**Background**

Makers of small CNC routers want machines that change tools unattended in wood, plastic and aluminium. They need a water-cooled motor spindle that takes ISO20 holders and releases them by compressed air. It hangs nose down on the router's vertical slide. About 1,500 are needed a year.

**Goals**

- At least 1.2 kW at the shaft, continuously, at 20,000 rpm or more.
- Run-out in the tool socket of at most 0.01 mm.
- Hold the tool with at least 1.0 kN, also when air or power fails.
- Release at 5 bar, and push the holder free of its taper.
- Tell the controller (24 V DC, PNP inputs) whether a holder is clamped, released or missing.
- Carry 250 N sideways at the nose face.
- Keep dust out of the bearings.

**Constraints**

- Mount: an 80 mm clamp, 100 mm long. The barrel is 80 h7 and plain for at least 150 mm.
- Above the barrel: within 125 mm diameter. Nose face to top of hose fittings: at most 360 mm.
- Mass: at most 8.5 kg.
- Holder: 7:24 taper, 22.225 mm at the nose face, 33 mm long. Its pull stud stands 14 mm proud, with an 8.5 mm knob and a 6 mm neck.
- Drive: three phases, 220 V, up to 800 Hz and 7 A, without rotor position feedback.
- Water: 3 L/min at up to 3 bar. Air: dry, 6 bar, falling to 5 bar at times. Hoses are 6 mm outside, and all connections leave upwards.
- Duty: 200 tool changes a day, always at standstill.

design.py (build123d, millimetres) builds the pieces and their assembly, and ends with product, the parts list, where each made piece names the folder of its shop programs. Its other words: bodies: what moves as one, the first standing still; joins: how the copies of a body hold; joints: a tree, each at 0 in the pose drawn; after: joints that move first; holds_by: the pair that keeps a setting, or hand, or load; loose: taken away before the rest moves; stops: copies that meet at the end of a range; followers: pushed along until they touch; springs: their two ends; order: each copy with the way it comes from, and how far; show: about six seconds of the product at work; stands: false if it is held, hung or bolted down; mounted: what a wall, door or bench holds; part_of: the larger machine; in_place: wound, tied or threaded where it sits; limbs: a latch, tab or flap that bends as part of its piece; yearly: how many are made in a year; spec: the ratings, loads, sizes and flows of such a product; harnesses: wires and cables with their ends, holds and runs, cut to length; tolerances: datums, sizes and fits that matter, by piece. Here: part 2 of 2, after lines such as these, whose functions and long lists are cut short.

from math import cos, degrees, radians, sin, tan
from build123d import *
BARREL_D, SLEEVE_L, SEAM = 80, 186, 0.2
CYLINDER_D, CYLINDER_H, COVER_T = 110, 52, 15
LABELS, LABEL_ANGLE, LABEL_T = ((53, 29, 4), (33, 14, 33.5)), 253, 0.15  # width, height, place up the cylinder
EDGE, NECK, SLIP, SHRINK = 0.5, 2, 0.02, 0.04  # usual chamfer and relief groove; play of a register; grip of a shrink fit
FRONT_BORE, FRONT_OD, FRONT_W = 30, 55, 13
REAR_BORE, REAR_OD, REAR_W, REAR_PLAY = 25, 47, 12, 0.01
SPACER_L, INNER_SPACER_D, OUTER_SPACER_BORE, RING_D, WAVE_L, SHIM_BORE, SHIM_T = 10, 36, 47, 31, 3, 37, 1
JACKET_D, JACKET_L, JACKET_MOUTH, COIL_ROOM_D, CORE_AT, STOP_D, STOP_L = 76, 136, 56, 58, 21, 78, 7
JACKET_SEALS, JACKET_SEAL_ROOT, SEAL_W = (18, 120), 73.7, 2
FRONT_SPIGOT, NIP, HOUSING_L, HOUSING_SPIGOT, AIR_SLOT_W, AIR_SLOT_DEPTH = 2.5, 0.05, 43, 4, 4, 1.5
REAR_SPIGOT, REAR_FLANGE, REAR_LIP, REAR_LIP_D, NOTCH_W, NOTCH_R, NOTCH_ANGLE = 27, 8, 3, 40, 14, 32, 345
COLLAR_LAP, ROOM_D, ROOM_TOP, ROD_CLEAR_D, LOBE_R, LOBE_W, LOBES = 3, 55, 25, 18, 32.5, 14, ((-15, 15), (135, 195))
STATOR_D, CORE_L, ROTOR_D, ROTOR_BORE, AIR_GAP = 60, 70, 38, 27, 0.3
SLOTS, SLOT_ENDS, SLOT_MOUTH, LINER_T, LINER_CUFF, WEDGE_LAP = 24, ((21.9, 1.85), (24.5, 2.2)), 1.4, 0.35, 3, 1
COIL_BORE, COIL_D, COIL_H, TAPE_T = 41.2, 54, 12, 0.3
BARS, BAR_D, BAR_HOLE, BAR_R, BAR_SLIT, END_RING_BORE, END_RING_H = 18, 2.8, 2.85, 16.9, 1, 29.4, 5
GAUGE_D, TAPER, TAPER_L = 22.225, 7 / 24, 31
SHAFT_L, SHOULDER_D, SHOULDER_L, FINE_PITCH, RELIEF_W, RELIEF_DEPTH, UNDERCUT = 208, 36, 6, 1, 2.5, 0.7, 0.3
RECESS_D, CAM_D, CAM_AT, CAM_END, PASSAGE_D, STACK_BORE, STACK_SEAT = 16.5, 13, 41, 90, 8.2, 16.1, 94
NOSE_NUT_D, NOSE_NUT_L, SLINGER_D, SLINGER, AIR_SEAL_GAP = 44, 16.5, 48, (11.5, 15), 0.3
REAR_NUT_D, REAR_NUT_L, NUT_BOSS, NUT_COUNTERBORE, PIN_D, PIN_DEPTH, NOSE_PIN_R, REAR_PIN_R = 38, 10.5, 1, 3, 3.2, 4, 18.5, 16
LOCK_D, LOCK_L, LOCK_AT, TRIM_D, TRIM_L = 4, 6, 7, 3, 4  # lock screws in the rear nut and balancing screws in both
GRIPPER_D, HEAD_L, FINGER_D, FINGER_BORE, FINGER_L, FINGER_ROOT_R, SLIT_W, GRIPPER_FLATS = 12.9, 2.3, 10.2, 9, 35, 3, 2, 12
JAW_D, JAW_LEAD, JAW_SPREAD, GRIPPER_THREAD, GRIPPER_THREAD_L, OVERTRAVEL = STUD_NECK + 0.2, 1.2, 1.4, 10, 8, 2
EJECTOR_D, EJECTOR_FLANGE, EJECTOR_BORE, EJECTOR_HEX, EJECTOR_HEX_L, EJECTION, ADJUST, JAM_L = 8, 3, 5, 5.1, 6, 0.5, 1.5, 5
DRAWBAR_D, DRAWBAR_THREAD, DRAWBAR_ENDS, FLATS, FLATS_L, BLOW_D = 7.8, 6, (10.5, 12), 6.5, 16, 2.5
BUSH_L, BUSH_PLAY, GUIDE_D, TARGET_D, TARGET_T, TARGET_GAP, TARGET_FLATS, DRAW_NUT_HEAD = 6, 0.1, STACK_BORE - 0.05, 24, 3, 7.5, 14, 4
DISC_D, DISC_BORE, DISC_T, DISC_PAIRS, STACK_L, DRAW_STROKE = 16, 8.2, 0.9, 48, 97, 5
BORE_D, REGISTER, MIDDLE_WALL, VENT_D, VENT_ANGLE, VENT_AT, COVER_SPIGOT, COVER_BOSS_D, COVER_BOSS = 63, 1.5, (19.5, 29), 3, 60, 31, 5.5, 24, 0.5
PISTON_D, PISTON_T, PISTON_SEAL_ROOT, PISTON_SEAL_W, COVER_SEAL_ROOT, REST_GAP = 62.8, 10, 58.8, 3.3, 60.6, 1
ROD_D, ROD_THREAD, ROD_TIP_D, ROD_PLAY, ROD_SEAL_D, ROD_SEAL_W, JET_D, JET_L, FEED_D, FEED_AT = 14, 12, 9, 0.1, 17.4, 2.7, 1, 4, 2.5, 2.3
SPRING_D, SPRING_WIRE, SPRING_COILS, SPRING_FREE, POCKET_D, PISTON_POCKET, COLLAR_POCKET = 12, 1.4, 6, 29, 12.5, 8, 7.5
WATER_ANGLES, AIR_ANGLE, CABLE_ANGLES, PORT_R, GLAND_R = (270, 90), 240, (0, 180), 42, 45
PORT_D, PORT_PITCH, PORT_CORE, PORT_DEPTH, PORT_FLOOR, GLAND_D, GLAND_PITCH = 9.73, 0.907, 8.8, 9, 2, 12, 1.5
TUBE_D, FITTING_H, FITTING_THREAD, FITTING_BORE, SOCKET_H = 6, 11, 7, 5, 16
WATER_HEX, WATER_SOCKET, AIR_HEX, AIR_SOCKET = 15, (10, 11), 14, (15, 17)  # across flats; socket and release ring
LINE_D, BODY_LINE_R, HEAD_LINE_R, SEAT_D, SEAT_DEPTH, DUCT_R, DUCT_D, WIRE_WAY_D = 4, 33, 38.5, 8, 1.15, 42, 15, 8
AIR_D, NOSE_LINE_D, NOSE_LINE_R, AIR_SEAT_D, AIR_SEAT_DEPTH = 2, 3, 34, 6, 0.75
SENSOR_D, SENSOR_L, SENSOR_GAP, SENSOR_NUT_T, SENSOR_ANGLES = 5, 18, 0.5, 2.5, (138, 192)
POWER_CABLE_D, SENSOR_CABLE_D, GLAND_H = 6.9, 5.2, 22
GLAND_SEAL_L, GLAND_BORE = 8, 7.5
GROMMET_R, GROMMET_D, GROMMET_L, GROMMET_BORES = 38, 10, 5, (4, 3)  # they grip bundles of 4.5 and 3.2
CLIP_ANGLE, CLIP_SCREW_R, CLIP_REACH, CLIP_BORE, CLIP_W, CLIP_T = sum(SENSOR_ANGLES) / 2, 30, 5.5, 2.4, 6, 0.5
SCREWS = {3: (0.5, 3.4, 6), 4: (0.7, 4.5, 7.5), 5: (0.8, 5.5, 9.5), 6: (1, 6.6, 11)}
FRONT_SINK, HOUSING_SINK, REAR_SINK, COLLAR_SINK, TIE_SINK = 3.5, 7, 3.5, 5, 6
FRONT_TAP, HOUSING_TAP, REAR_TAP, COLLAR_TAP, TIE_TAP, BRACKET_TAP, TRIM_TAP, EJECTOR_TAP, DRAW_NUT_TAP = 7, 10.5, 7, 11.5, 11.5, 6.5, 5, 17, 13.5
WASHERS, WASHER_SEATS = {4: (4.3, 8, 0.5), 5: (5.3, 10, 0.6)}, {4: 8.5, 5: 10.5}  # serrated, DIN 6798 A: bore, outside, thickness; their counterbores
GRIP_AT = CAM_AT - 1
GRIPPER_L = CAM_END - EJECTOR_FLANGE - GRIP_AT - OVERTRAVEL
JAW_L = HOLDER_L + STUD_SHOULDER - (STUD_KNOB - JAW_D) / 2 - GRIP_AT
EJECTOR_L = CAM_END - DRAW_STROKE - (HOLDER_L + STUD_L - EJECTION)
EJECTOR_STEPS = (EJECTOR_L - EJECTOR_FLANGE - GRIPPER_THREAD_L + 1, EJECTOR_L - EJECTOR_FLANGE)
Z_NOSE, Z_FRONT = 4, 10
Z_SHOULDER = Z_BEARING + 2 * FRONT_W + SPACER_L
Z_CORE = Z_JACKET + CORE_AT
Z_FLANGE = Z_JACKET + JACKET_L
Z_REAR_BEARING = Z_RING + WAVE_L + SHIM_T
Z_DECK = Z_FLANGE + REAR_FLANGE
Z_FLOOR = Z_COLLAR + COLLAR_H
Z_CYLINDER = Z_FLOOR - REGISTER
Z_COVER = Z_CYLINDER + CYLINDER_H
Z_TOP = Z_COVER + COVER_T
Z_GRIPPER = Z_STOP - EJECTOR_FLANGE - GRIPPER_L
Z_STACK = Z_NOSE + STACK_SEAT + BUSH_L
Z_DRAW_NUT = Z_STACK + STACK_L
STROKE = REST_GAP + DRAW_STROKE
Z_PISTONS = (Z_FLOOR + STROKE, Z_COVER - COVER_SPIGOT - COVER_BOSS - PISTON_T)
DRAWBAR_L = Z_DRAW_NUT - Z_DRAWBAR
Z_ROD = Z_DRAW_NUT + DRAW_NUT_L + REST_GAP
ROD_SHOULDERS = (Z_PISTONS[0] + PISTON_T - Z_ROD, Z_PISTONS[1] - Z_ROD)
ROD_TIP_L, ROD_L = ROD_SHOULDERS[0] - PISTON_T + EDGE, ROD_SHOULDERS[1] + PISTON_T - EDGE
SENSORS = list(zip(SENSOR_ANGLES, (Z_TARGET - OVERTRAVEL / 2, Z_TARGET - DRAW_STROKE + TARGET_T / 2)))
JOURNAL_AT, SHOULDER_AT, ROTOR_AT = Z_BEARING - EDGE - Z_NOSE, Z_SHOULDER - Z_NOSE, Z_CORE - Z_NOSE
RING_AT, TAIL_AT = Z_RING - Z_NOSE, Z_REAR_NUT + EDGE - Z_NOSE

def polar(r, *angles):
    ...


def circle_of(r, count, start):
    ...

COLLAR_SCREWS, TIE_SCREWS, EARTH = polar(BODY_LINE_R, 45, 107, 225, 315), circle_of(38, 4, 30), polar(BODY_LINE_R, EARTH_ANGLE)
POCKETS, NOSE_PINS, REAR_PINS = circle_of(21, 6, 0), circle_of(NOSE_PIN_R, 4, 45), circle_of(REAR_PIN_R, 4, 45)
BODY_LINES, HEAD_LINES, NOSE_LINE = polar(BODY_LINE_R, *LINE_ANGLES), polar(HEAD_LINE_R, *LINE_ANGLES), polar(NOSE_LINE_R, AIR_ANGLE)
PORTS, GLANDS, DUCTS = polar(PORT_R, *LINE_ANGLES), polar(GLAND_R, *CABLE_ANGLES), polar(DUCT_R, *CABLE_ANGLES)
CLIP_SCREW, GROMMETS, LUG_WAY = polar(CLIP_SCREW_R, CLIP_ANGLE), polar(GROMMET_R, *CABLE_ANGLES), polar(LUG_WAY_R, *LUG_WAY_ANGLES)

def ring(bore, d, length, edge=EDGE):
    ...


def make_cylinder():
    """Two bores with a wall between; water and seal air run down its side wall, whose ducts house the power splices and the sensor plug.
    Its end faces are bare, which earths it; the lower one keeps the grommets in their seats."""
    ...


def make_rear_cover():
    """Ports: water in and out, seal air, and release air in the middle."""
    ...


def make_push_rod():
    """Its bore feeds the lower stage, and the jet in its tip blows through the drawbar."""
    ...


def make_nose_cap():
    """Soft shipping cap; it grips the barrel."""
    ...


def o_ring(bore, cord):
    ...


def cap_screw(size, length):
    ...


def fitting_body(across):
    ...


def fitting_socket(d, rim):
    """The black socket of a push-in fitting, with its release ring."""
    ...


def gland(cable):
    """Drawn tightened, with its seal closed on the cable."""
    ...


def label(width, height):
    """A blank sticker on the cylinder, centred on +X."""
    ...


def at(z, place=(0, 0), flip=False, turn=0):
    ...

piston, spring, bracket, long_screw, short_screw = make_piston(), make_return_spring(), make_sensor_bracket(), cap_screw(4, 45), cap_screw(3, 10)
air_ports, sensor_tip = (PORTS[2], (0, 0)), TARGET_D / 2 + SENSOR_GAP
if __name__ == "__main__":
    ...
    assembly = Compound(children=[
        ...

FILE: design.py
        *[at(Z_FLOOR - COLLAR_SINK, p) * ring(*WASHERS[4], 0.1) for p in COLLAR_SCREWS],  # Collar washer
        *[at(Z_FLOOR - COLLAR_SINK + WASHERS[4][2], p) * long_screw for p in COLLAR_SCREWS],  # Collar screw
        at(Z_FLOOR - GROMMET_L, GROMMETS[0]) * ring(GROMMET_BORES[0], GROMMET_D, GROMMET_L, 0.2),  # Power grommet-1
        at(Z_FLOOR - GROMMET_L, GROMMETS[1]) * ring(GROMMET_BORES[1], GROMMET_D, GROMMET_L, 0.2),  # Sensor grommet-1
        *[at(Z_FLOOR - COLLAR_POCKET, p) * spring for p in POCKETS],  # Return spring
        at(Z_CYLINDER) * make_cylinder(),  # Cylinder-1
        at(Z_CYLINDER + sum(MIDDLE_WALL) / 2) * o_ring(ROD_D, 2),  # Rod seal-1
        at(Z_ROD) * make_push_rod(),  # Push rod-1
        at(Z_PISTONS[0]) * piston,  # Piston-1
        at(Z_PISTONS[1] + PISTON_T, flip=True) * piston,  # Piston-2
        *[at(z + PISTON_T / 2) * o_ring(58, 2.5) for z in Z_PISTONS],  # Piston seal
        at(Z_COVER) * make_rear_cover(),  # Rear cover-1
        at(Z_COVER - COVER_SPIGOT / 2) * o_ring(60, 1.5),  # Cover seal-1
        *[at(Z_TOP - TIE_SINK, p) * ring(*WASHERS[5], 0.1) for p in TIE_SCREWS],  # Tie washer
        *[at(Z_TOP - TIE_SINK + WASHERS[5][2], p) * cap_screw(5, 70) for p in TIE_SCREWS],  # Tie screw
        *[at(Z_TOP, p) * fitting_body(WATER_HEX) for p in PORTS[:2]],  # Water fitting
        *[at(Z_TOP + FITTING_H, p) * fitting_socket(*WATER_SOCKET) for p in PORTS[:2]],  # Water fitting socket
        *[at(Z_TOP, p) * fitting_body(AIR_HEX) for p in air_ports],  # Air fitting
        *[at(Z_TOP + FITTING_H, p) * fitting_socket(*AIR_SOCKET) for p in air_ports],  # Air fitting socket
        at(Z_TOP, GLANDS[0]) * gland(POWER_CABLE_D),  # Power gland-1
        at(Z_TOP, GLANDS[1]) * gland(SENSOR_CABLE_D),  # Sensor gland-1
        at(Z_CYLINDER + LABELS[0][2], turn=LABEL_ANGLE) * label(*LABELS[0][:2]),  # Notice label-1
        at(Z_CYLINDER + LABELS[1][2], turn=LABEL_ANGLE) * label(*LABELS[1][:2]),  # Warning label-1
        at(0) * make_nose_cap(),  # Nose cap-1
    ])


def copies(name, first, last=None):
    """Copies 1 to first, or first to last."""
    return [f"{name}-{i}" for i in (range(first, last + 1) if last else range(1, first + 1))]


def thread(male, d, pitch, z0, z1, place=(0, 0)):
    return {"male": male, "d": d, "pitch": pitch, "from": [*place, z0], "to": [*place, z1]}


def made(name, material, finish, **more):
    return {name: {"folder": name.lower().replace(" ", "_"), "material": material, "finish": finish, **more}}


def put(names, way, travel):
    return {"put": [names] if isinstance(names, str) else names, "from": list(way), "travel": travel}


def fit(d, z, size, **more):
    return {"at": [d / 2, 0, z], "size": size, **more}


def seats(places, z):
    return [{"at": [x + SEAT_D / 2 - 1, y, z], "place": 0.05} for x, y in places]


def spot(r, angle, z):
    return [*polar(r, angle)[0], z]


UP, DOWN, ALU, ALLOY, BLACK = (0, 0, 1), (0, 0, -1), "aluminium 6061-T6", "alloy steel 42CrMo4", "#1c1d20 anodised aluminium"
FRONT_BEARING = "angular contact ball bearing 7006 C 2RZ P4, 30 x 55 x 13, ceramic balls, matched back to back for light preload"
REAR_BEARING = "angular contact ball bearing 7005 C 2RZ P4, 25 x 47 x 12, ceramic balls, matched in tandem"
WATER_FITTING, AIR_FITTING, PORT_THREAD = "push-in water fitting G1/8 x 6 with seal", "push-in air fitting G1/8 x 6 with seal", [thread(True, PORT_D, PORT_PITCH, 0, -FITTING_THREAD)]
FINGERS, FINGER_SWING = {"finger 1": (1, 1), "finger 2": (-1, 1), "finger 3": (-1, -1), "finger 4": (1, -1)}, round(degrees(JAW_SPREAD / (FINGER_L - 1 - JAW_L)), 1)
OFF_CAM = REST_GAP + OVERTRAVEL + GRIP_AT + HEAD_L - CAM_AT
Z_MOUTH = Z_TOP + FITTING_H + SOCKET_H - 2
LOCKED = [("Nose nut-1", "Shaft-1"), ("Gripper-1", "Ejector-1"), ("Drawbar nut-1", "Drawbar-1"), *[(name, "Push rod-1") for name in copies("Piston", 2)],
          *[(name, "Front housing-1") for name in copies("Front cover screw", 4)], *[(name, "Rear housing-1") for name in copies("Bracket screw", 2) + ["Clip screw-1"]],
          *[(name, "Nose nut-1") for name in copies("Trim screw", 2)], *[(name, "Rear nut-1") for name in copies("Trim screw", 3, 4) + copies("Lock screw", 2)]]

# Heights along the wiring; each core's net, colour and amps; the sensors' own pins and colours
Z_LEADS, Z_GROMMET, Z_GLAND = Z_CORE + CORE_L + LINER_CUFF + COIL_H, Z_FLOOR - GROMMET_L / 2, Z_TOP + GLAND_H - GLAND_SEAL_L / 2
Z_SPLICES, Z_PLUG, LEAD_INSET = Z_FLOOR + 23.5, Z_FLOOR + 25, 1
PHASES = [(net, colour, 5.8) for net, colour in zip("UVW", ("brown", "black", "grey"))]
POWER_CORES = [*PHASES, ("PE", "green-yellow")]
SENSES, SENSOR_CORES = ("clamped", "released"), ("brown", "white", "green", "pink", "grey", "yellow")
SIGNALS = [(f"{net} {sense}", f"{sense}.{pin}", colour, 0.1) for sense in SENSES for net, pin, colour in (("+24V", 1, "brown"), ("0V", 3, "blue"), ("OUT", 4, "black"))]

# The leads are welded to the winding before it is taped, and run in glass sleeving. Insulated butt crimps join them to the cable, whose screen shares the earth's crimp
POWER = {
    "name": "Power", "after": "Winding-1",
    "ends": {
        "winding": {"on": "Winding-1", "by": "weld", "at": spot(COIL_D / 2 - LEAD_INSET, NOTCH_ANGLE, Z_LEADS - LEAD_INSET), "out": spot(0.7, NOTCH_ANGLE, 1), "row": spot(1, NOTCH_ANGLE + 90, 0), "pitch": 2},
        "earth": {"on": "Earth screw-1", "by": "ring M4", "at": [*EARTH[0], Z_FLANGE + WASHERS[4][2]], "out": [0.15, -1, 0], "row": UP, "after": "Earth screw-1"},
        "splices": {"by": "splice", "at": [*DUCTS[0], Z_SPLICES], "along": UP, "after": "Power grommet-1", "fitted_in_place": True,
                    "pins": {core[0]: [DUCT_R + x, y, Z_SPLICES] for core, (x, y) in zip(POWER_CORES, circle_of(2.8, 4, 0))}},
        "drive": {"by": "open", "at": [GLAND_R + 3.5, 0, Z_TOP + 60.8], "out": [-0.2, 0, -1]}},
    "holds": {
        "fork": {"at": spot(33, 353, Z_DECK + 9), "along": [0.4, 0.25, 1]},
        "grommet": {"by": "Power grommet-1", "at": [*GROMMETS[0], Z_GROMMET], "along": UP, "after": "Power grommet-1"},
        "gland": {"by": "Power gland-1", "at": [*GLANDS[0], Z_GLAND], "along": UP, "after": "Power gland-1"}},
    "runs": [
        {"via": ["winding", 50, *[spot(JACKET_MOUTH / 2, NOTCH_ANGLE, z) for z in (Z_REAR_BEARING, Z_FLANGE)], "fork", 21.5, "grommet"], "cover": "white sleeve"},
        ["earth", 25, spot(34, 348, Z_FLANGE + 3), spot(34, 345, Z_DECK), "fork"],  # its loop lets the earth go taut last
        {"via": ["grommet", 27, "splices"], "cover": "shrink"},
        ["splices", 60.1, "gland", 43, "drive"]],
    "wires": [
        *[[net, f"winding.{net}", f"splices.{net}", f"0.75 mm2 PTFE 600 V {colour}", amps] for net, colour, amps in PHASES],
        ["PE", "earth.1", "splices.PE", "0.75 mm2 PTFE 600 V green-yellow"]],
    "cables": [{"kind": "4x0.75 screened 600 V cable", "d": POWER_CABLE_D, "from": "splices", "to": "drive",
                "cores": [*[[net, net, net, *more] for net, *more in POWER_CORES], ["PE", "PE", "screen", "bare"]]}],
}

# Each sensor has one row of the plug, so it is changed alone. The clip keeps the longer leads off the shaft, and clear of the collar as that goes on
SENSOR_LEADS = {
    "name": "Sensor leads", "after": "Lead clip-1",
    "ends": {
        **{sense: {"on": name, "by": "lead", "at": spot(TARGET_D / 2 + SENSOR_GAP + SENSOR_L, a, z), "out": spot(1, a, 0), "pitch": 1} for sense, name, (a, z) in zip(SENSES, copies("Sensor", 2), SENSORS)},
        "plug": {"by": "Micro-Fit 2x3", "at": [*DUCTS[1], Z_PLUG], "out": DOWN, "row": [0, 1, 0], "mates": "Sensor cable.socket", "after": "Sensor grommet-1", "fitted_in_place": True}},
    "holds": {
        "clip": {"by": "Lead clip-1", "at": spot(CLIP_SCREW_R + CLIP_REACH, CLIP_ANGLE, Z_DECK + CLIP_T + CLIP_BORE / 2), "along": spot(1, CLIP_ANGLE + 90, 0)},
        "fork": {"at": spot(36, 184, Z_DECK + 18), "along": [-0.2, 0.3, 1]},
        "grommet": {"by": "Sensor grommet-1", "at": [*GROMMETS[1], Z_GROMMET], "along": UP, "after": "Sensor grommet-1"}},
    "runs": [
        {"via": ["clamped", 27, spot(36, 144, Z_DECK + 9), "clip", 25, spot(35.5, 182, Z_DECK + 6), "fork"], "cover": "sleeve"},
        {"via": ["released", 12, "fork", 11.5, "grommet", 20.5, "plug"], "cover": "sleeve"}],
    "wires": [[net, pin, f"plug.{i}", f"0.14 mm2 PTFE {colour}", amps] for i, (net, pin, colour, amps) in enumerate(SIGNALS, 1)],
}

# Both cables are threaded in through gland, cover and cylinder before these go on; the socket's housing is fitted after that
SENSOR_CABLE = {
    "name": "Sensor cable", "after": "Sensor grommet-1",
    "ends": {
        "socket": {"by": "Micro-Fit 2x3", "at": [*DUCTS[1], Z_PLUG], "out": UP, "row": [0, 1, 0], "mates": "Sensor leads.plug", "fitted_in_place": True},
        "control": {"by": "open", "at": [-20.5, 5, Z_TOP + 40.5], "out": [-1, -0.2, 0]}},  # it bends over no tighter than three diameters
    "holds": {"gland": {"by": "Sensor gland-1", "at": [*GLANDS[1], Z_GLAND], "along": UP, "after": "Sensor gland-1"}},
    "runs": [["socket", 50.7, "gland", 39, "control"]],
    "cables": [{"kind": "6x0.25 PUR cable", "d": SENSOR_CABLE_D, "from": "socket", "to": "control",
                "cores": [[net, str(i), str(i), colour, amps] for i, ((net, _, _, amps), colour) in enumerate(zip(SIGNALS, SENSOR_CORES), 1)]}],
}

product = {
    "name": "Water-cooled ISO20 tool change spindle, 1.5 kW",
    "yearly": 1500,
    "part_of": "CNC router",
    "stands": False,
    "mounted": ["Sleeve-1"],
    "pieces": {
        **made("Sleeve", "stainless steel 304", "stainless steel"),
        **made("Jacket", ALU, "anodised aluminium"),
        **made("Front housing", ALLOY, "steel"),
        **made("Front cover", "stainless steel 303", "stainless steel"),
        **made("Rear housing", "stainless steel 420", "stainless steel"),
        **made("Stator core", "electrical steel M270-35A", "steel"),
        **made("Slot liner", "PET", "white plastic"),
        **made("Slot wedge", "PET", "white plastic"),
        **made("Winding", "copper winding", "copper"),
        **made("Rotor core", "electrical steel M270-35A", "steel"),
        **made("Rotor bar", "copper ETP", "copper"),
        **made("End ring", "copper ETP", "copper"),
        **made("Shaft", "case-hardening steel 20MnCr5", "steel", threads=[thread(True, FRONT_BORE, FINE_PITCH, 0, JOURNAL_AT - RELIEF_W), thread(True, REAR_BORE, FINE_PITCH, TAIL_AT + 1.5, SHAFT_L)]),
        **made("Inner spacer", "bearing steel 100Cr6", "steel"),
        **made("Outer spacer", "bearing steel 100Cr6", "steel"),
        **made("Rear ring", "bearing steel 100Cr6", "steel"),
        **made("Nose nut", ALLOY, "nickel", threads=[thread(False, FRONT_BORE, FINE_PITCH, 0, NOSE_NUT_L - NUT_COUNTERBORE)]),
        **made("Rear nut", ALLOY, "blackened steel", threads=[thread(False, REAR_BORE, FINE_PITCH, NUT_BOSS, REAR_NUT_L)]),
        **made("Gripper", ALLOY, "steel", threads=[thread(False, GRIPPER_THREAD, FINE_PITCH, GRIPPER_L - GRIPPER_THREAD_L, GRIPPER_L)]),
        **made("Ejector", ALLOY, "steel", threads=[thread(True, GRIPPER_THREAD, FINE_PITCH, EJECTOR_STEPS[0], EJECTOR_STEPS[1] - NECK), thread(False, DRAWBAR_THREAD, 1, EJECTOR_L - EJECTOR_TAP, EJECTOR_L)]),
        **made("Drawbar", ALLOY, "steel", threads=[thread(True, DRAWBAR_THREAD, 1, -DRAWBAR_ENDS[0], -NECK), thread(True, DRAWBAR_THREAD, 1, DRAWBAR_L + NECK, DRAWBAR_L + DRAWBAR_ENDS[1])]),
        **made("Drawbar bush", ALLOY, "steel"),
        **made("Drawbar nut", ALLOY, "steel", threads=[thread(False, DRAWBAR_THREAD, 1, 0, DRAW_NUT_TAP)]),
        **made("Sensor bracket", "stainless steel 304", "stainless steel"),
        **made("Collar", ALU, BLACK),
        **made("Cylinder", ALU, BLACK),
        **made("Rear cover", ALU, BLACK),
        **made("Piston", ALU, "anodised aluminium", threads=[thread(False, ROD_THREAD, FINE_PITCH, 0, PISTON_T)]),
        **made("Push rod", "stainless steel 420", "stainless steel", threads=[thread(True, ROD_THREAD, FINE_PITCH, ROD_TIP_L, ROD_SHOULDERS[0] - NECK), thread(True, ROD_THREAD, FINE_PITCH, ROD_SHOULDERS[1] + NECK, ROD_L)]),
        **made("Return spring", "spring steel", "steel"),
        **made("Nose cap", "TPE", "#e8402f plastic"),
        "Front bearing inner ring": {"bought": FRONT_BEARING, "finish": "steel"},
        "Front bearing outer ring": {"bought": FRONT_BEARING, "finish": "steel"},
        "Rear bearing inner ring": {"bought": REAR_BEARING, "finish": "steel"},
        "Rear bearing outer ring": {"bought": REAR_BEARING, "finish": "steel"},
        "Wave spring": {"bought": "three-turn wave spring 46.4 x 40, free length 5, 150 N at 3", "material": "spring steel", "finish": "steel", "grams": 4},
        "Preload shim": {"bought": "shim ring DIN 988, 37 x 47 x 1", "material": "spring steel", "finish": "steel"},
        "Cover shim": {"bought": "shim ring DIN 988, 45 x 55 x 0.5, chosen from 0.1 to 1.2 at assembly", "material": "spring steel", "finish": "steel"},
        "End turn tape": {"bought": "glass cloth insulating tape, class F, half lapped", "material": "fabric", "finish": "#e6dcc0 plastic"},
        "Disc spring stack": {"bought": "96 disc springs DIN 2093 A16, 16 x 8.2 x 0.9, nested in pairs, free length 103.2, 165 N/mm", "material": "spring steel", "finish": "blackened steel"},
        "Jacket seal": {"bought": "ORING 73x1.5", "material": "rubber NBR"},
        "Passage seal": {"bought": "ORING 5x1.5", "material": "rubber NBR"},
        "Air seal": {"bought": "ORING 4x1", "material": "rubber NBR"},
        "Rod seal": {"bought": "ORING 14x2", "material": "rubber NBR"},
        "Piston seal": {"bought": "ORING 58x2.5", "material": "rubber NBR"},
        "Cover seal": {"bought": "ORING 60x1.5", "material": "rubber NBR"},
        "Housing screw": {"bought": "ISO4762 M4x45"},
        "Collar screw": {"bought": "ISO4762 M4x45"},
        "Front cover screw": {"bought": "ISO4762 M3x10"},
        "Rear housing screw": {"bought": "ISO4762 M3x10"},
        "Bracket screw": {"bought": "ISO4762 M3x6"},
        "Clip screw": {"bought": "ISO4762 M3x6"},
        "Earth screw": {"bought": "ISO4762 M4x10"},
        "Trim screw": {"bought": "ISO4026 M3x4"},  # opposite pairs, moved from hole to hole to balance
        "Lock screw": {"bought": "brass-tipped socket set screw M4 x 6", "finish": "blackened steel", "threads": [thread(True, LOCK_D, SCREWS[LOCK_D][0], 0, -LOCK_L)]},
        "Jam screw": {"bought": "hollow lock screw M6 x 5, 3 mm hexagon right through", "finish": "blackened steel", "threads": [thread(True, DRAWBAR_THREAD, 1, 0, -JAM_L)]},
        "Tie screw": {"bought": "ISO4762 M5x70"},
        "Sensor": {"bought": "inductive proximity sensor M5 x 0.5 x 18, flush, range 0.8, 24 V PNP, three-wire, with PTFE leads 0.14 mm2", "finish": "stainless steel", "grams": 3, "threads": [thread(True, SENSOR_D, 0.5, 0, SENSOR_L)]},
        "Sensor nut": {"bought": "sensor locknut M5 x 0.5, 7 across flats", "finish": "stainless steel", "threads": [thread(False, SENSOR_D, 0.5, 0, SENSOR_NUT_T)]},
        "Lead clip": {"bought": "P-clip 2.4 x 6 for M3, with a vinyl-coated loop", "material": "stainless steel 304", "finish": "stainless steel"},
        **{f"{kind} grommet": {"bought": f"plain grommet {GROMMET_D} x {bore} x {GROMMET_L}", "material": "silicone", "finish": "black rubber"} for kind, bore in zip(("Power", "Sensor"), GROMMET_BORES)},
        # Their teeth bond the earth lug to the jacket's face, and collar and cover through the screws to its bare threads; plain rings
        **{f"{kind} washer": {"bought": f"serrated lock washer DIN 6798 A {WASHERS[size][0]}", "material": "spring steel", "finish": "zinc steel"} for kind, size in (("Earth", 4), ("Collar", 4), ("Tie", 5))},
        "Water fitting": {"bought": WATER_FITTING, "material": "brass", "finish": "chrome", "threads": PORT_THREAD},
        "Water fitting socket": {"bought": WATER_FITTING, "material": "acetal (POM)", "finish": "black plastic"},
        "Air fitting": {"bought": AIR_FITTING, "material": "brass", "finish": "chrome", "threads": PORT_THREAD},
        "Air fitting socket": {"bought": AIR_FITTING, "material": "acetal (POM)", "finish": "black plastic"},
        "Power gland": {"bought": "GLAND M12", "finish": "black plastic"},
        "Sensor gland": {"bought": "GLAND M12", "material": "brass", "finish": "chrome"},
        "Notice label": {"bought": "self-adhesive label 53 x 29", "material": "PET", "finish": "white plastic"},
        "Warning label": {"bought": "self-adhesive label 33 x 14", "material": "PET", "finish": "white plastic"},
    },
    "bodies": {
        "frame": ["Sleeve-1"],
        "shaft": ["Shaft-1", "Rotor core-1", "Inner spacer-1", "Nose nut-1", "Rear ring-1", "Rear nut-1", "Drawbar bush-1", "Disc spring stack-1",
                  *copies("Rotor bar", BARS), *copies("End ring", 2), *copies("Trim screw", 4), *copies("Lock screw", 2), *copies("Front bearing inner ring", 2), *copies("Rear bearing inner ring", 2)],
        "drawbar": ["Drawbar-1", "Drawbar nut-1", "Ejector-1", "Jam screw-1", "Gripper-1"],
        "pistons": ["Push rod-1", *copies("Piston", 2), *copies("Piston seal", 2)],
        "cap": ["Nose cap-1"],
    },
    "joins": [
        ["Jacket-1", "Sleeve-1", "press"], ["Stator core-1", "Jacket-1", "press"], ["Rotor core-1", "Shaft-1", "press"],  # shrunk on hot
        *[[name, other, "braze"] for name in copies("Rotor bar", BARS) for other in copies("End ring", 2)],
        *[[name, other, "glue"] for name in copies("Slot liner", SLOTS) for other in ("Stator core-1", "Winding-1")],  # bonded by the varnish
        *[[name, "Winding-1", "glue"] for name in copies("Slot wedge", SLOTS) + copies("End turn tape", 2)],  # bonded by the varnish
        *[[*pair, "glue"] for pair in LOCKED],  # thread locker, which also seals the pistons on their rod
        ["Notice label-1", "Cylinder-1", "glue"], ["Warning label-1", "Cylinder-1", "glue"],
    ],

    "joints": [
        {"name": "cap", "type": "slide", "on": "frame", "moves": "cap", "at": [0, 0, Z_FRONT], "axis": DOWN, "range": [0, 60], "loose": True, "holds_by": ["Nose cap-1", "Sleeve-1"]},
        {"name": "spin", "type": "hinge", "on": "frame", "moves": "shaft", "at": [0, 0, Z_SHOULDER], "axis": DOWN},
        {"name": "release", "type": "slide", "on": "frame", "moves": "pistons", "at": [0, 0, Z_PISTONS[0]], "axis": DOWN, "range": [0, STROKE]},
        {"name": "draw", "type": "slide", "on": "shaft", "moves": "drawbar", "at": [0, 0, Z_DRAW_NUT], "axis": DOWN, "range": [0, DRAW_STROKE]},
    ],
    "stops": [
        {"joint": "release", "at": 0, "between": ["Piston-2", "Rear cover-1"]},
        {"joint": "release", "at": STROKE, "between": ["Piston-1", "Collar-1"]},
        {"joint": "draw", "at": 0, "between": ["Ejector-1", "Shaft-1"]},
    ],
    "followers": [{"joint": "draw", "between": ["Drawbar nut-1", "Push rod-1"], "toward": -1}],
    "limbs": [{"name": name, "of": "Gripper-1", "box": [[min(0, 8 * x), min(0, 8 * y), -1], [max(0, 8 * x), max(0, 8 * y), FINGER_L - 1]],
               "at": [x * FINGER_D / 3, y * FINGER_D / 3, Z_GRIPPER + FINGER_L - 1], "axis": [y, -x, 0], "range": [0, FINGER_SWING], "after": {"release": STROKE}} for name, (x, y) in FINGERS.items()],
    "springs": [
        {"copy": "Disc spring stack-1", "from": ["shaft", [0, 0, Z_STACK]], "to": ["drawbar", [0, 0, Z_DRAW_NUT]]},
        *[{"copy": name, "from": ["frame", [*p, Z_FLOOR - COLLAR_POCKET]], "to": ["pistons", [*p, Z_PISTONS[0] + PISTON_POCKET]]} for name, p in zip(copies("Return spring", 6), POCKETS)],
    ],
    "harnesses": [POWER, SENSOR_LEADS, SENSOR_CABLE],
    "order": [
        put("Jacket-1", UP, 10),
        {"group": "stator", "steps": [put("Stator core-1", UP, 10), put(copies("Slot liner", SLOTS), UP, 80), put(copies("Slot wedge", SLOTS), UP, 80),  # the wedges are drawn in with the coils
                                      {"put": ["Winding-1"], "in_place": "wound"}, {"put": copies("End turn tape", 2), "in_place": "wound"}]},
        put("@stator", DOWN, 120), put("Air seal-1", DOWN, 10), put("Front housing-1", DOWN, 10), put(copies("Housing screw", 6), DOWN, 60),
        put(copies("Jacket seal", 2), UP, 130), put("Sleeve-1", UP, 190),  # the barrel of this body is now ground
        {"group": "rotor", "steps": [put("Rotor core-1", UP, 10), put(copies("Rotor bar", BARS), UP, 80), put("End ring-1", DOWN, 10), put("End ring-2", UP, 10)]},
        {"group": "drawbar", "steps": [put("Drawbar-1", UP, 10), put("Drawbar nut-1", UP, 20), put("Disc spring stack-1", DOWN, 120), put("Drawbar bush-1", DOWN, 25)]},
        {"group": "claw", "steps": [put("Ejector-1", UP, 10), put("Jam screw-1", UP, 20), put("Gripper-1", DOWN, 45)]},
        {"group": "shaft", "steps": [
            put("Shaft-1", UP, 10), put("@rotor", UP, 140), put("@drawbar", UP, 140), put("@claw", DOWN, 95),  # the rotor is now ground on its journals, and this unit balanced
            put(["Front bearing inner ring-2", "Front bearing outer ring-2"], DOWN, 60), put(["Inner spacer-1", "Outer spacer-1"], DOWN, 50),
            put(["Front bearing inner ring-1", "Front bearing outer ring-1"], DOWN, 40), put("Cover shim-1", DOWN, 25), put("Nose nut-1", DOWN, 25)]},
        put("@shaft", DOWN, 220), put("Front cover-1", DOWN, 25), put(copies("Front cover screw", 4), DOWN, 25),
        put(copies("Passage seal", 3), UP, 35), put("Rear housing-1", UP, 60), put(copies("Rear housing screw", 3), UP, 20), put(["Wave spring-1", "Rear ring-1"], UP, 60), put("Preload shim-1", UP, 60),
        put(["Rear bearing inner ring-1", "Rear bearing outer ring-1"], UP, 60), put(["Rear bearing inner ring-2", "Rear bearing outer ring-2"], UP, 50), put("Rear nut-1", UP, 30),
        put("Lock screw-1", (0, 1, 0), 10), put("Lock screw-2", (0, -1, 0), 10), put("Earth washer-1", UP, 30), put("Earth screw-1", UP, 30),  # the screw carries the earth lug
        put(copies("Trim screw", 2), DOWN, 10), put(copies("Trim screw", 3, 4), UP, 10),  # set with the spindle running in its own bearings
        put(copies("Sensor bracket", 2), UP, 30), put(copies("Bracket screw", 2), UP, 30),
        *[step for i, a in enumerate(SENSOR_ANGLES) for step in (
            put(f"Sensor nut-{2 * i + 1}", UP, 25), put(f"Sensor-{i + 1}", (*polar(1, a)[0], 0), 30), put(f"Sensor nut-{2 * i + 2}", (*polar(1, a)[0], 0), 20))],
        put("Lead clip-1", UP, 30), put("Clip screw-1", UP, 30),
        {"group": "collar", "steps": [put("Collar-1", UP, 10), put(copies("Passage seal", 4, 6), DOWN, 10)]},
        put("@collar", UP, 30), put(copies("Collar washer", 4), UP, 10), put(copies("Collar screw", 4), UP, 55), put(["Power grommet-1", "Sensor grommet-1"], UP, 10), put(copies("Return spring", 6), UP, 15),
        {"group": "lower piston", "steps": [put("Piston-1", UP, 10), put("Piston seal-1", UP, 10), put("Push rod-1", UP, 35)]},
        {"group": "upper piston", "steps": [put("Piston-2", UP, 10), put("Piston seal-2", UP, 10)]},
        {"group": "cylinder", "steps": [put("Cylinder-1", UP, 10), put("Rod seal-1", UP, 35), put("@lower piston", DOWN, 55), put("@upper piston", UP, 25), put(copies("Passage seal", 7, 9), DOWN, 20)]},
        put("@cylinder", UP, 35), put(copies("Passage seal", 10, 12), UP, 10),
        {"group": "cover", "steps": [put("Rear cover-1", UP, 10), put("Cover seal-1", DOWN, 10)]},
        put("@cover", UP, 15), put(copies("Tie washer", 4), UP, 10), put(copies("Tie screw", 4), UP, 80),  # cylinder, cover and glands slide down their cables
        *[put([f"{kind} fitting-{i}", f"{kind} fitting socket-{i}"], UP, 15) for kind in ("Water", "Air") for i in (1, 2)],
        put(["Power gland-1", "Sensor gland-1"], UP, 15), put(["Notice label-1", "Warning label-1"], (*polar(1, LABEL_ANGLE)[0], 0), 15), put("Nose cap-1", DOWN, 30),
    ],
    "show": [  # the fingers spring open as their heads leave the cam bore, and its ramp shuts them again
        {"move": {"cap": 60}, "seconds": 1},
        {"move": {"release": OFF_CAM}, "seconds": 0.6},
        {"move": {"release": STROKE, **dict.fromkeys(FINGERS, FINGER_SWING)}, "seconds": 0.6},
        {"move": {"release": OFF_CAM, **dict.fromkeys(FINGERS, 0)}, "seconds": 0.6},
        {"move": {"release": 0}, "seconds": 0.6},
        {"move": {"spin": 1440}, "seconds": 3, "steady": True},
    ],
    "tolerances": {  # shrink fits, registers, bearing seats, the nose face and O-ring seats
        "Sleeve": {"general": "ISO 2768-mK", "features": [fit(BARREL_D, SLEEVE_L / 2, "h7", ra=0.4), fit(JACKET_D, SLEEVE_L / 2, "JS6")]},
        "Jacket": {"general": "ISO 2768-fH", "datums": [[STATOR_D / 2 + 2, 0, 0], [STATOR_D / 2, 0, JACKET_L / 2]], "features": [
            fit(JACKET_D + SHRINK, JACKET_SEALS[0] / 2, "js6"), fit(STATOR_D, JACKET_L / 2, "JS6"), fit(JACKET_MOUTH, JACKET_L - REAR_SPIGOT / 2, "H6", position=0.02), *seats(BODY_LINES, JACKET_L - SEAT_DEPTH)]},
        "Stator core": {"features": [fit(STATOR_D + SHRINK, CORE_L / 2, "js6")]},
        "Rotor core": {"features": [fit(ROTOR_BORE, CORE_L / 2, "JS6")]},
        "Shaft": {"general": "ISO 2768-fH", "datums": [[SHOULDER_D / 2 - 1.5, 0, SHOULDER_AT], [FRONT_BORE / 2, 0, SHOULDER_AT - FRONT_W]], "features": [
            fit(FRONT_BORE, SHOULDER_AT - FRONT_W, "js5", ra=0.4), fit(ROTOR_BORE + SHRINK, ROTOR_AT + CORE_L / 2, "js5", ra=0.4), fit(REAR_BORE, RING_AT + REAR_W, "js5", position=0.012, ra=0.4),
            {"at": [GAUGE_D / 2 + 1.5, 0, 0], "place": 0.02, "ra": 0.4}]},
        "Front housing": {"general": "ISO 2768-fH", "datums": [[NOSE_LINE_R, 0, HOUSING_L], [(STATOR_D - SLIP) / 2, 0, HOUSING_L + HOUSING_SPIGOT / 2]], "features": [
            fit(FRONT_OD, HOUSING_L / 2, "JS5", position=0.008, ra=0.4), fit(STATOR_D - SLIP, HOUSING_L + HOUSING_SPIGOT / 2, "js5"), fit(JACKET_D - SLIP, HOUSING_L / 2, "js5", position=0.008)]},
        "Rear housing": {"general": "ISO 2768-fH", "datums": [[-BODY_LINE_R, 0, REAR_SPIGOT], [-(JACKET_MOUTH - SLIP) / 2, 0, REAR_SPIGOT / 2]], "features": [
            fit(-REAR_OD - REAR_PLAY, REAR_SPIGOT / 2, "H5", position=0.008, ra=0.4), fit(SLIP - JACKET_MOUTH, REAR_SPIGOT / 2, "h5")]},
        **{name: {"datums": [[r, 0, 0]], "features": [{"at": [r, 0, SPACER_L], "place": 0.003, "ra": 0.1}]} for name, r in (("Inner spacer", INNER_SPACER_D / 2 - 1.5), ("Outer spacer", FRONT_OD / 2 - 2))},
        "Collar": {"general": "ISO 2768-fH", "features": seats(BODY_LINES, COLLAR_LAP + SEAT_DEPTH)},
        "Cylinder": {"general": "ISO 2768-fH", "features": seats(HEAD_LINES, REGISTER + SEAT_DEPTH) + seats(HEAD_LINES, CYLINDER_H - SEAT_DEPTH)},
    },
    "spec": {
        "volts": 220, "watts": 1500, "rpm": 24000, "grams": 7500, "size": [CYLINDER_D, CYLINDER_D, None],
        "mates": [["Shaft-1", "ISO20 spindle", [0, 0, Z_NOSE], DOWN], ["Rear cover-1", "G1/8 port", [0, 0, Z_TOP], UP]],
        "work": [{"drive": "release", "by": "fluid", "out": "draw", "travel": DRAW_STROKE, "newtons": 2000, "rated": 3650}],
        "loads": [{"on": "Shaft-1", "newtons": 300, "way": [1, 0, 0], "at": [0, 0, Z_NOSE]}, {"joint": "spin", "newton_metres": 0.6}, {"in": "Cylinder-1", "bar": 6}, {"in": "Sleeve-1", "bar": 3}],
        "flows": [
            {"of": "water", "bar": 3, "in": [*PORTS[0], Z_MOUTH], "out": [*PORTS[1], Z_MOUTH], "bore": LINE_D},
            {"of": "air", "bar": 0.5, "in": [*PORTS[2], Z_MOUTH], "out": [NOSE_NUT_D / 2 + AIR_SEAL_GAP / 2, 0, Z_FRONT + 1], "bore": AIR_SEAL_GAP},
            {"of": "air", "bar": 6, "in": [0, 0, Z_MOUTH], "out": [0, 0, Z_NOSE + 5], "open": {"release": STROKE}, "bore": JET_D},
        ],
    },
}
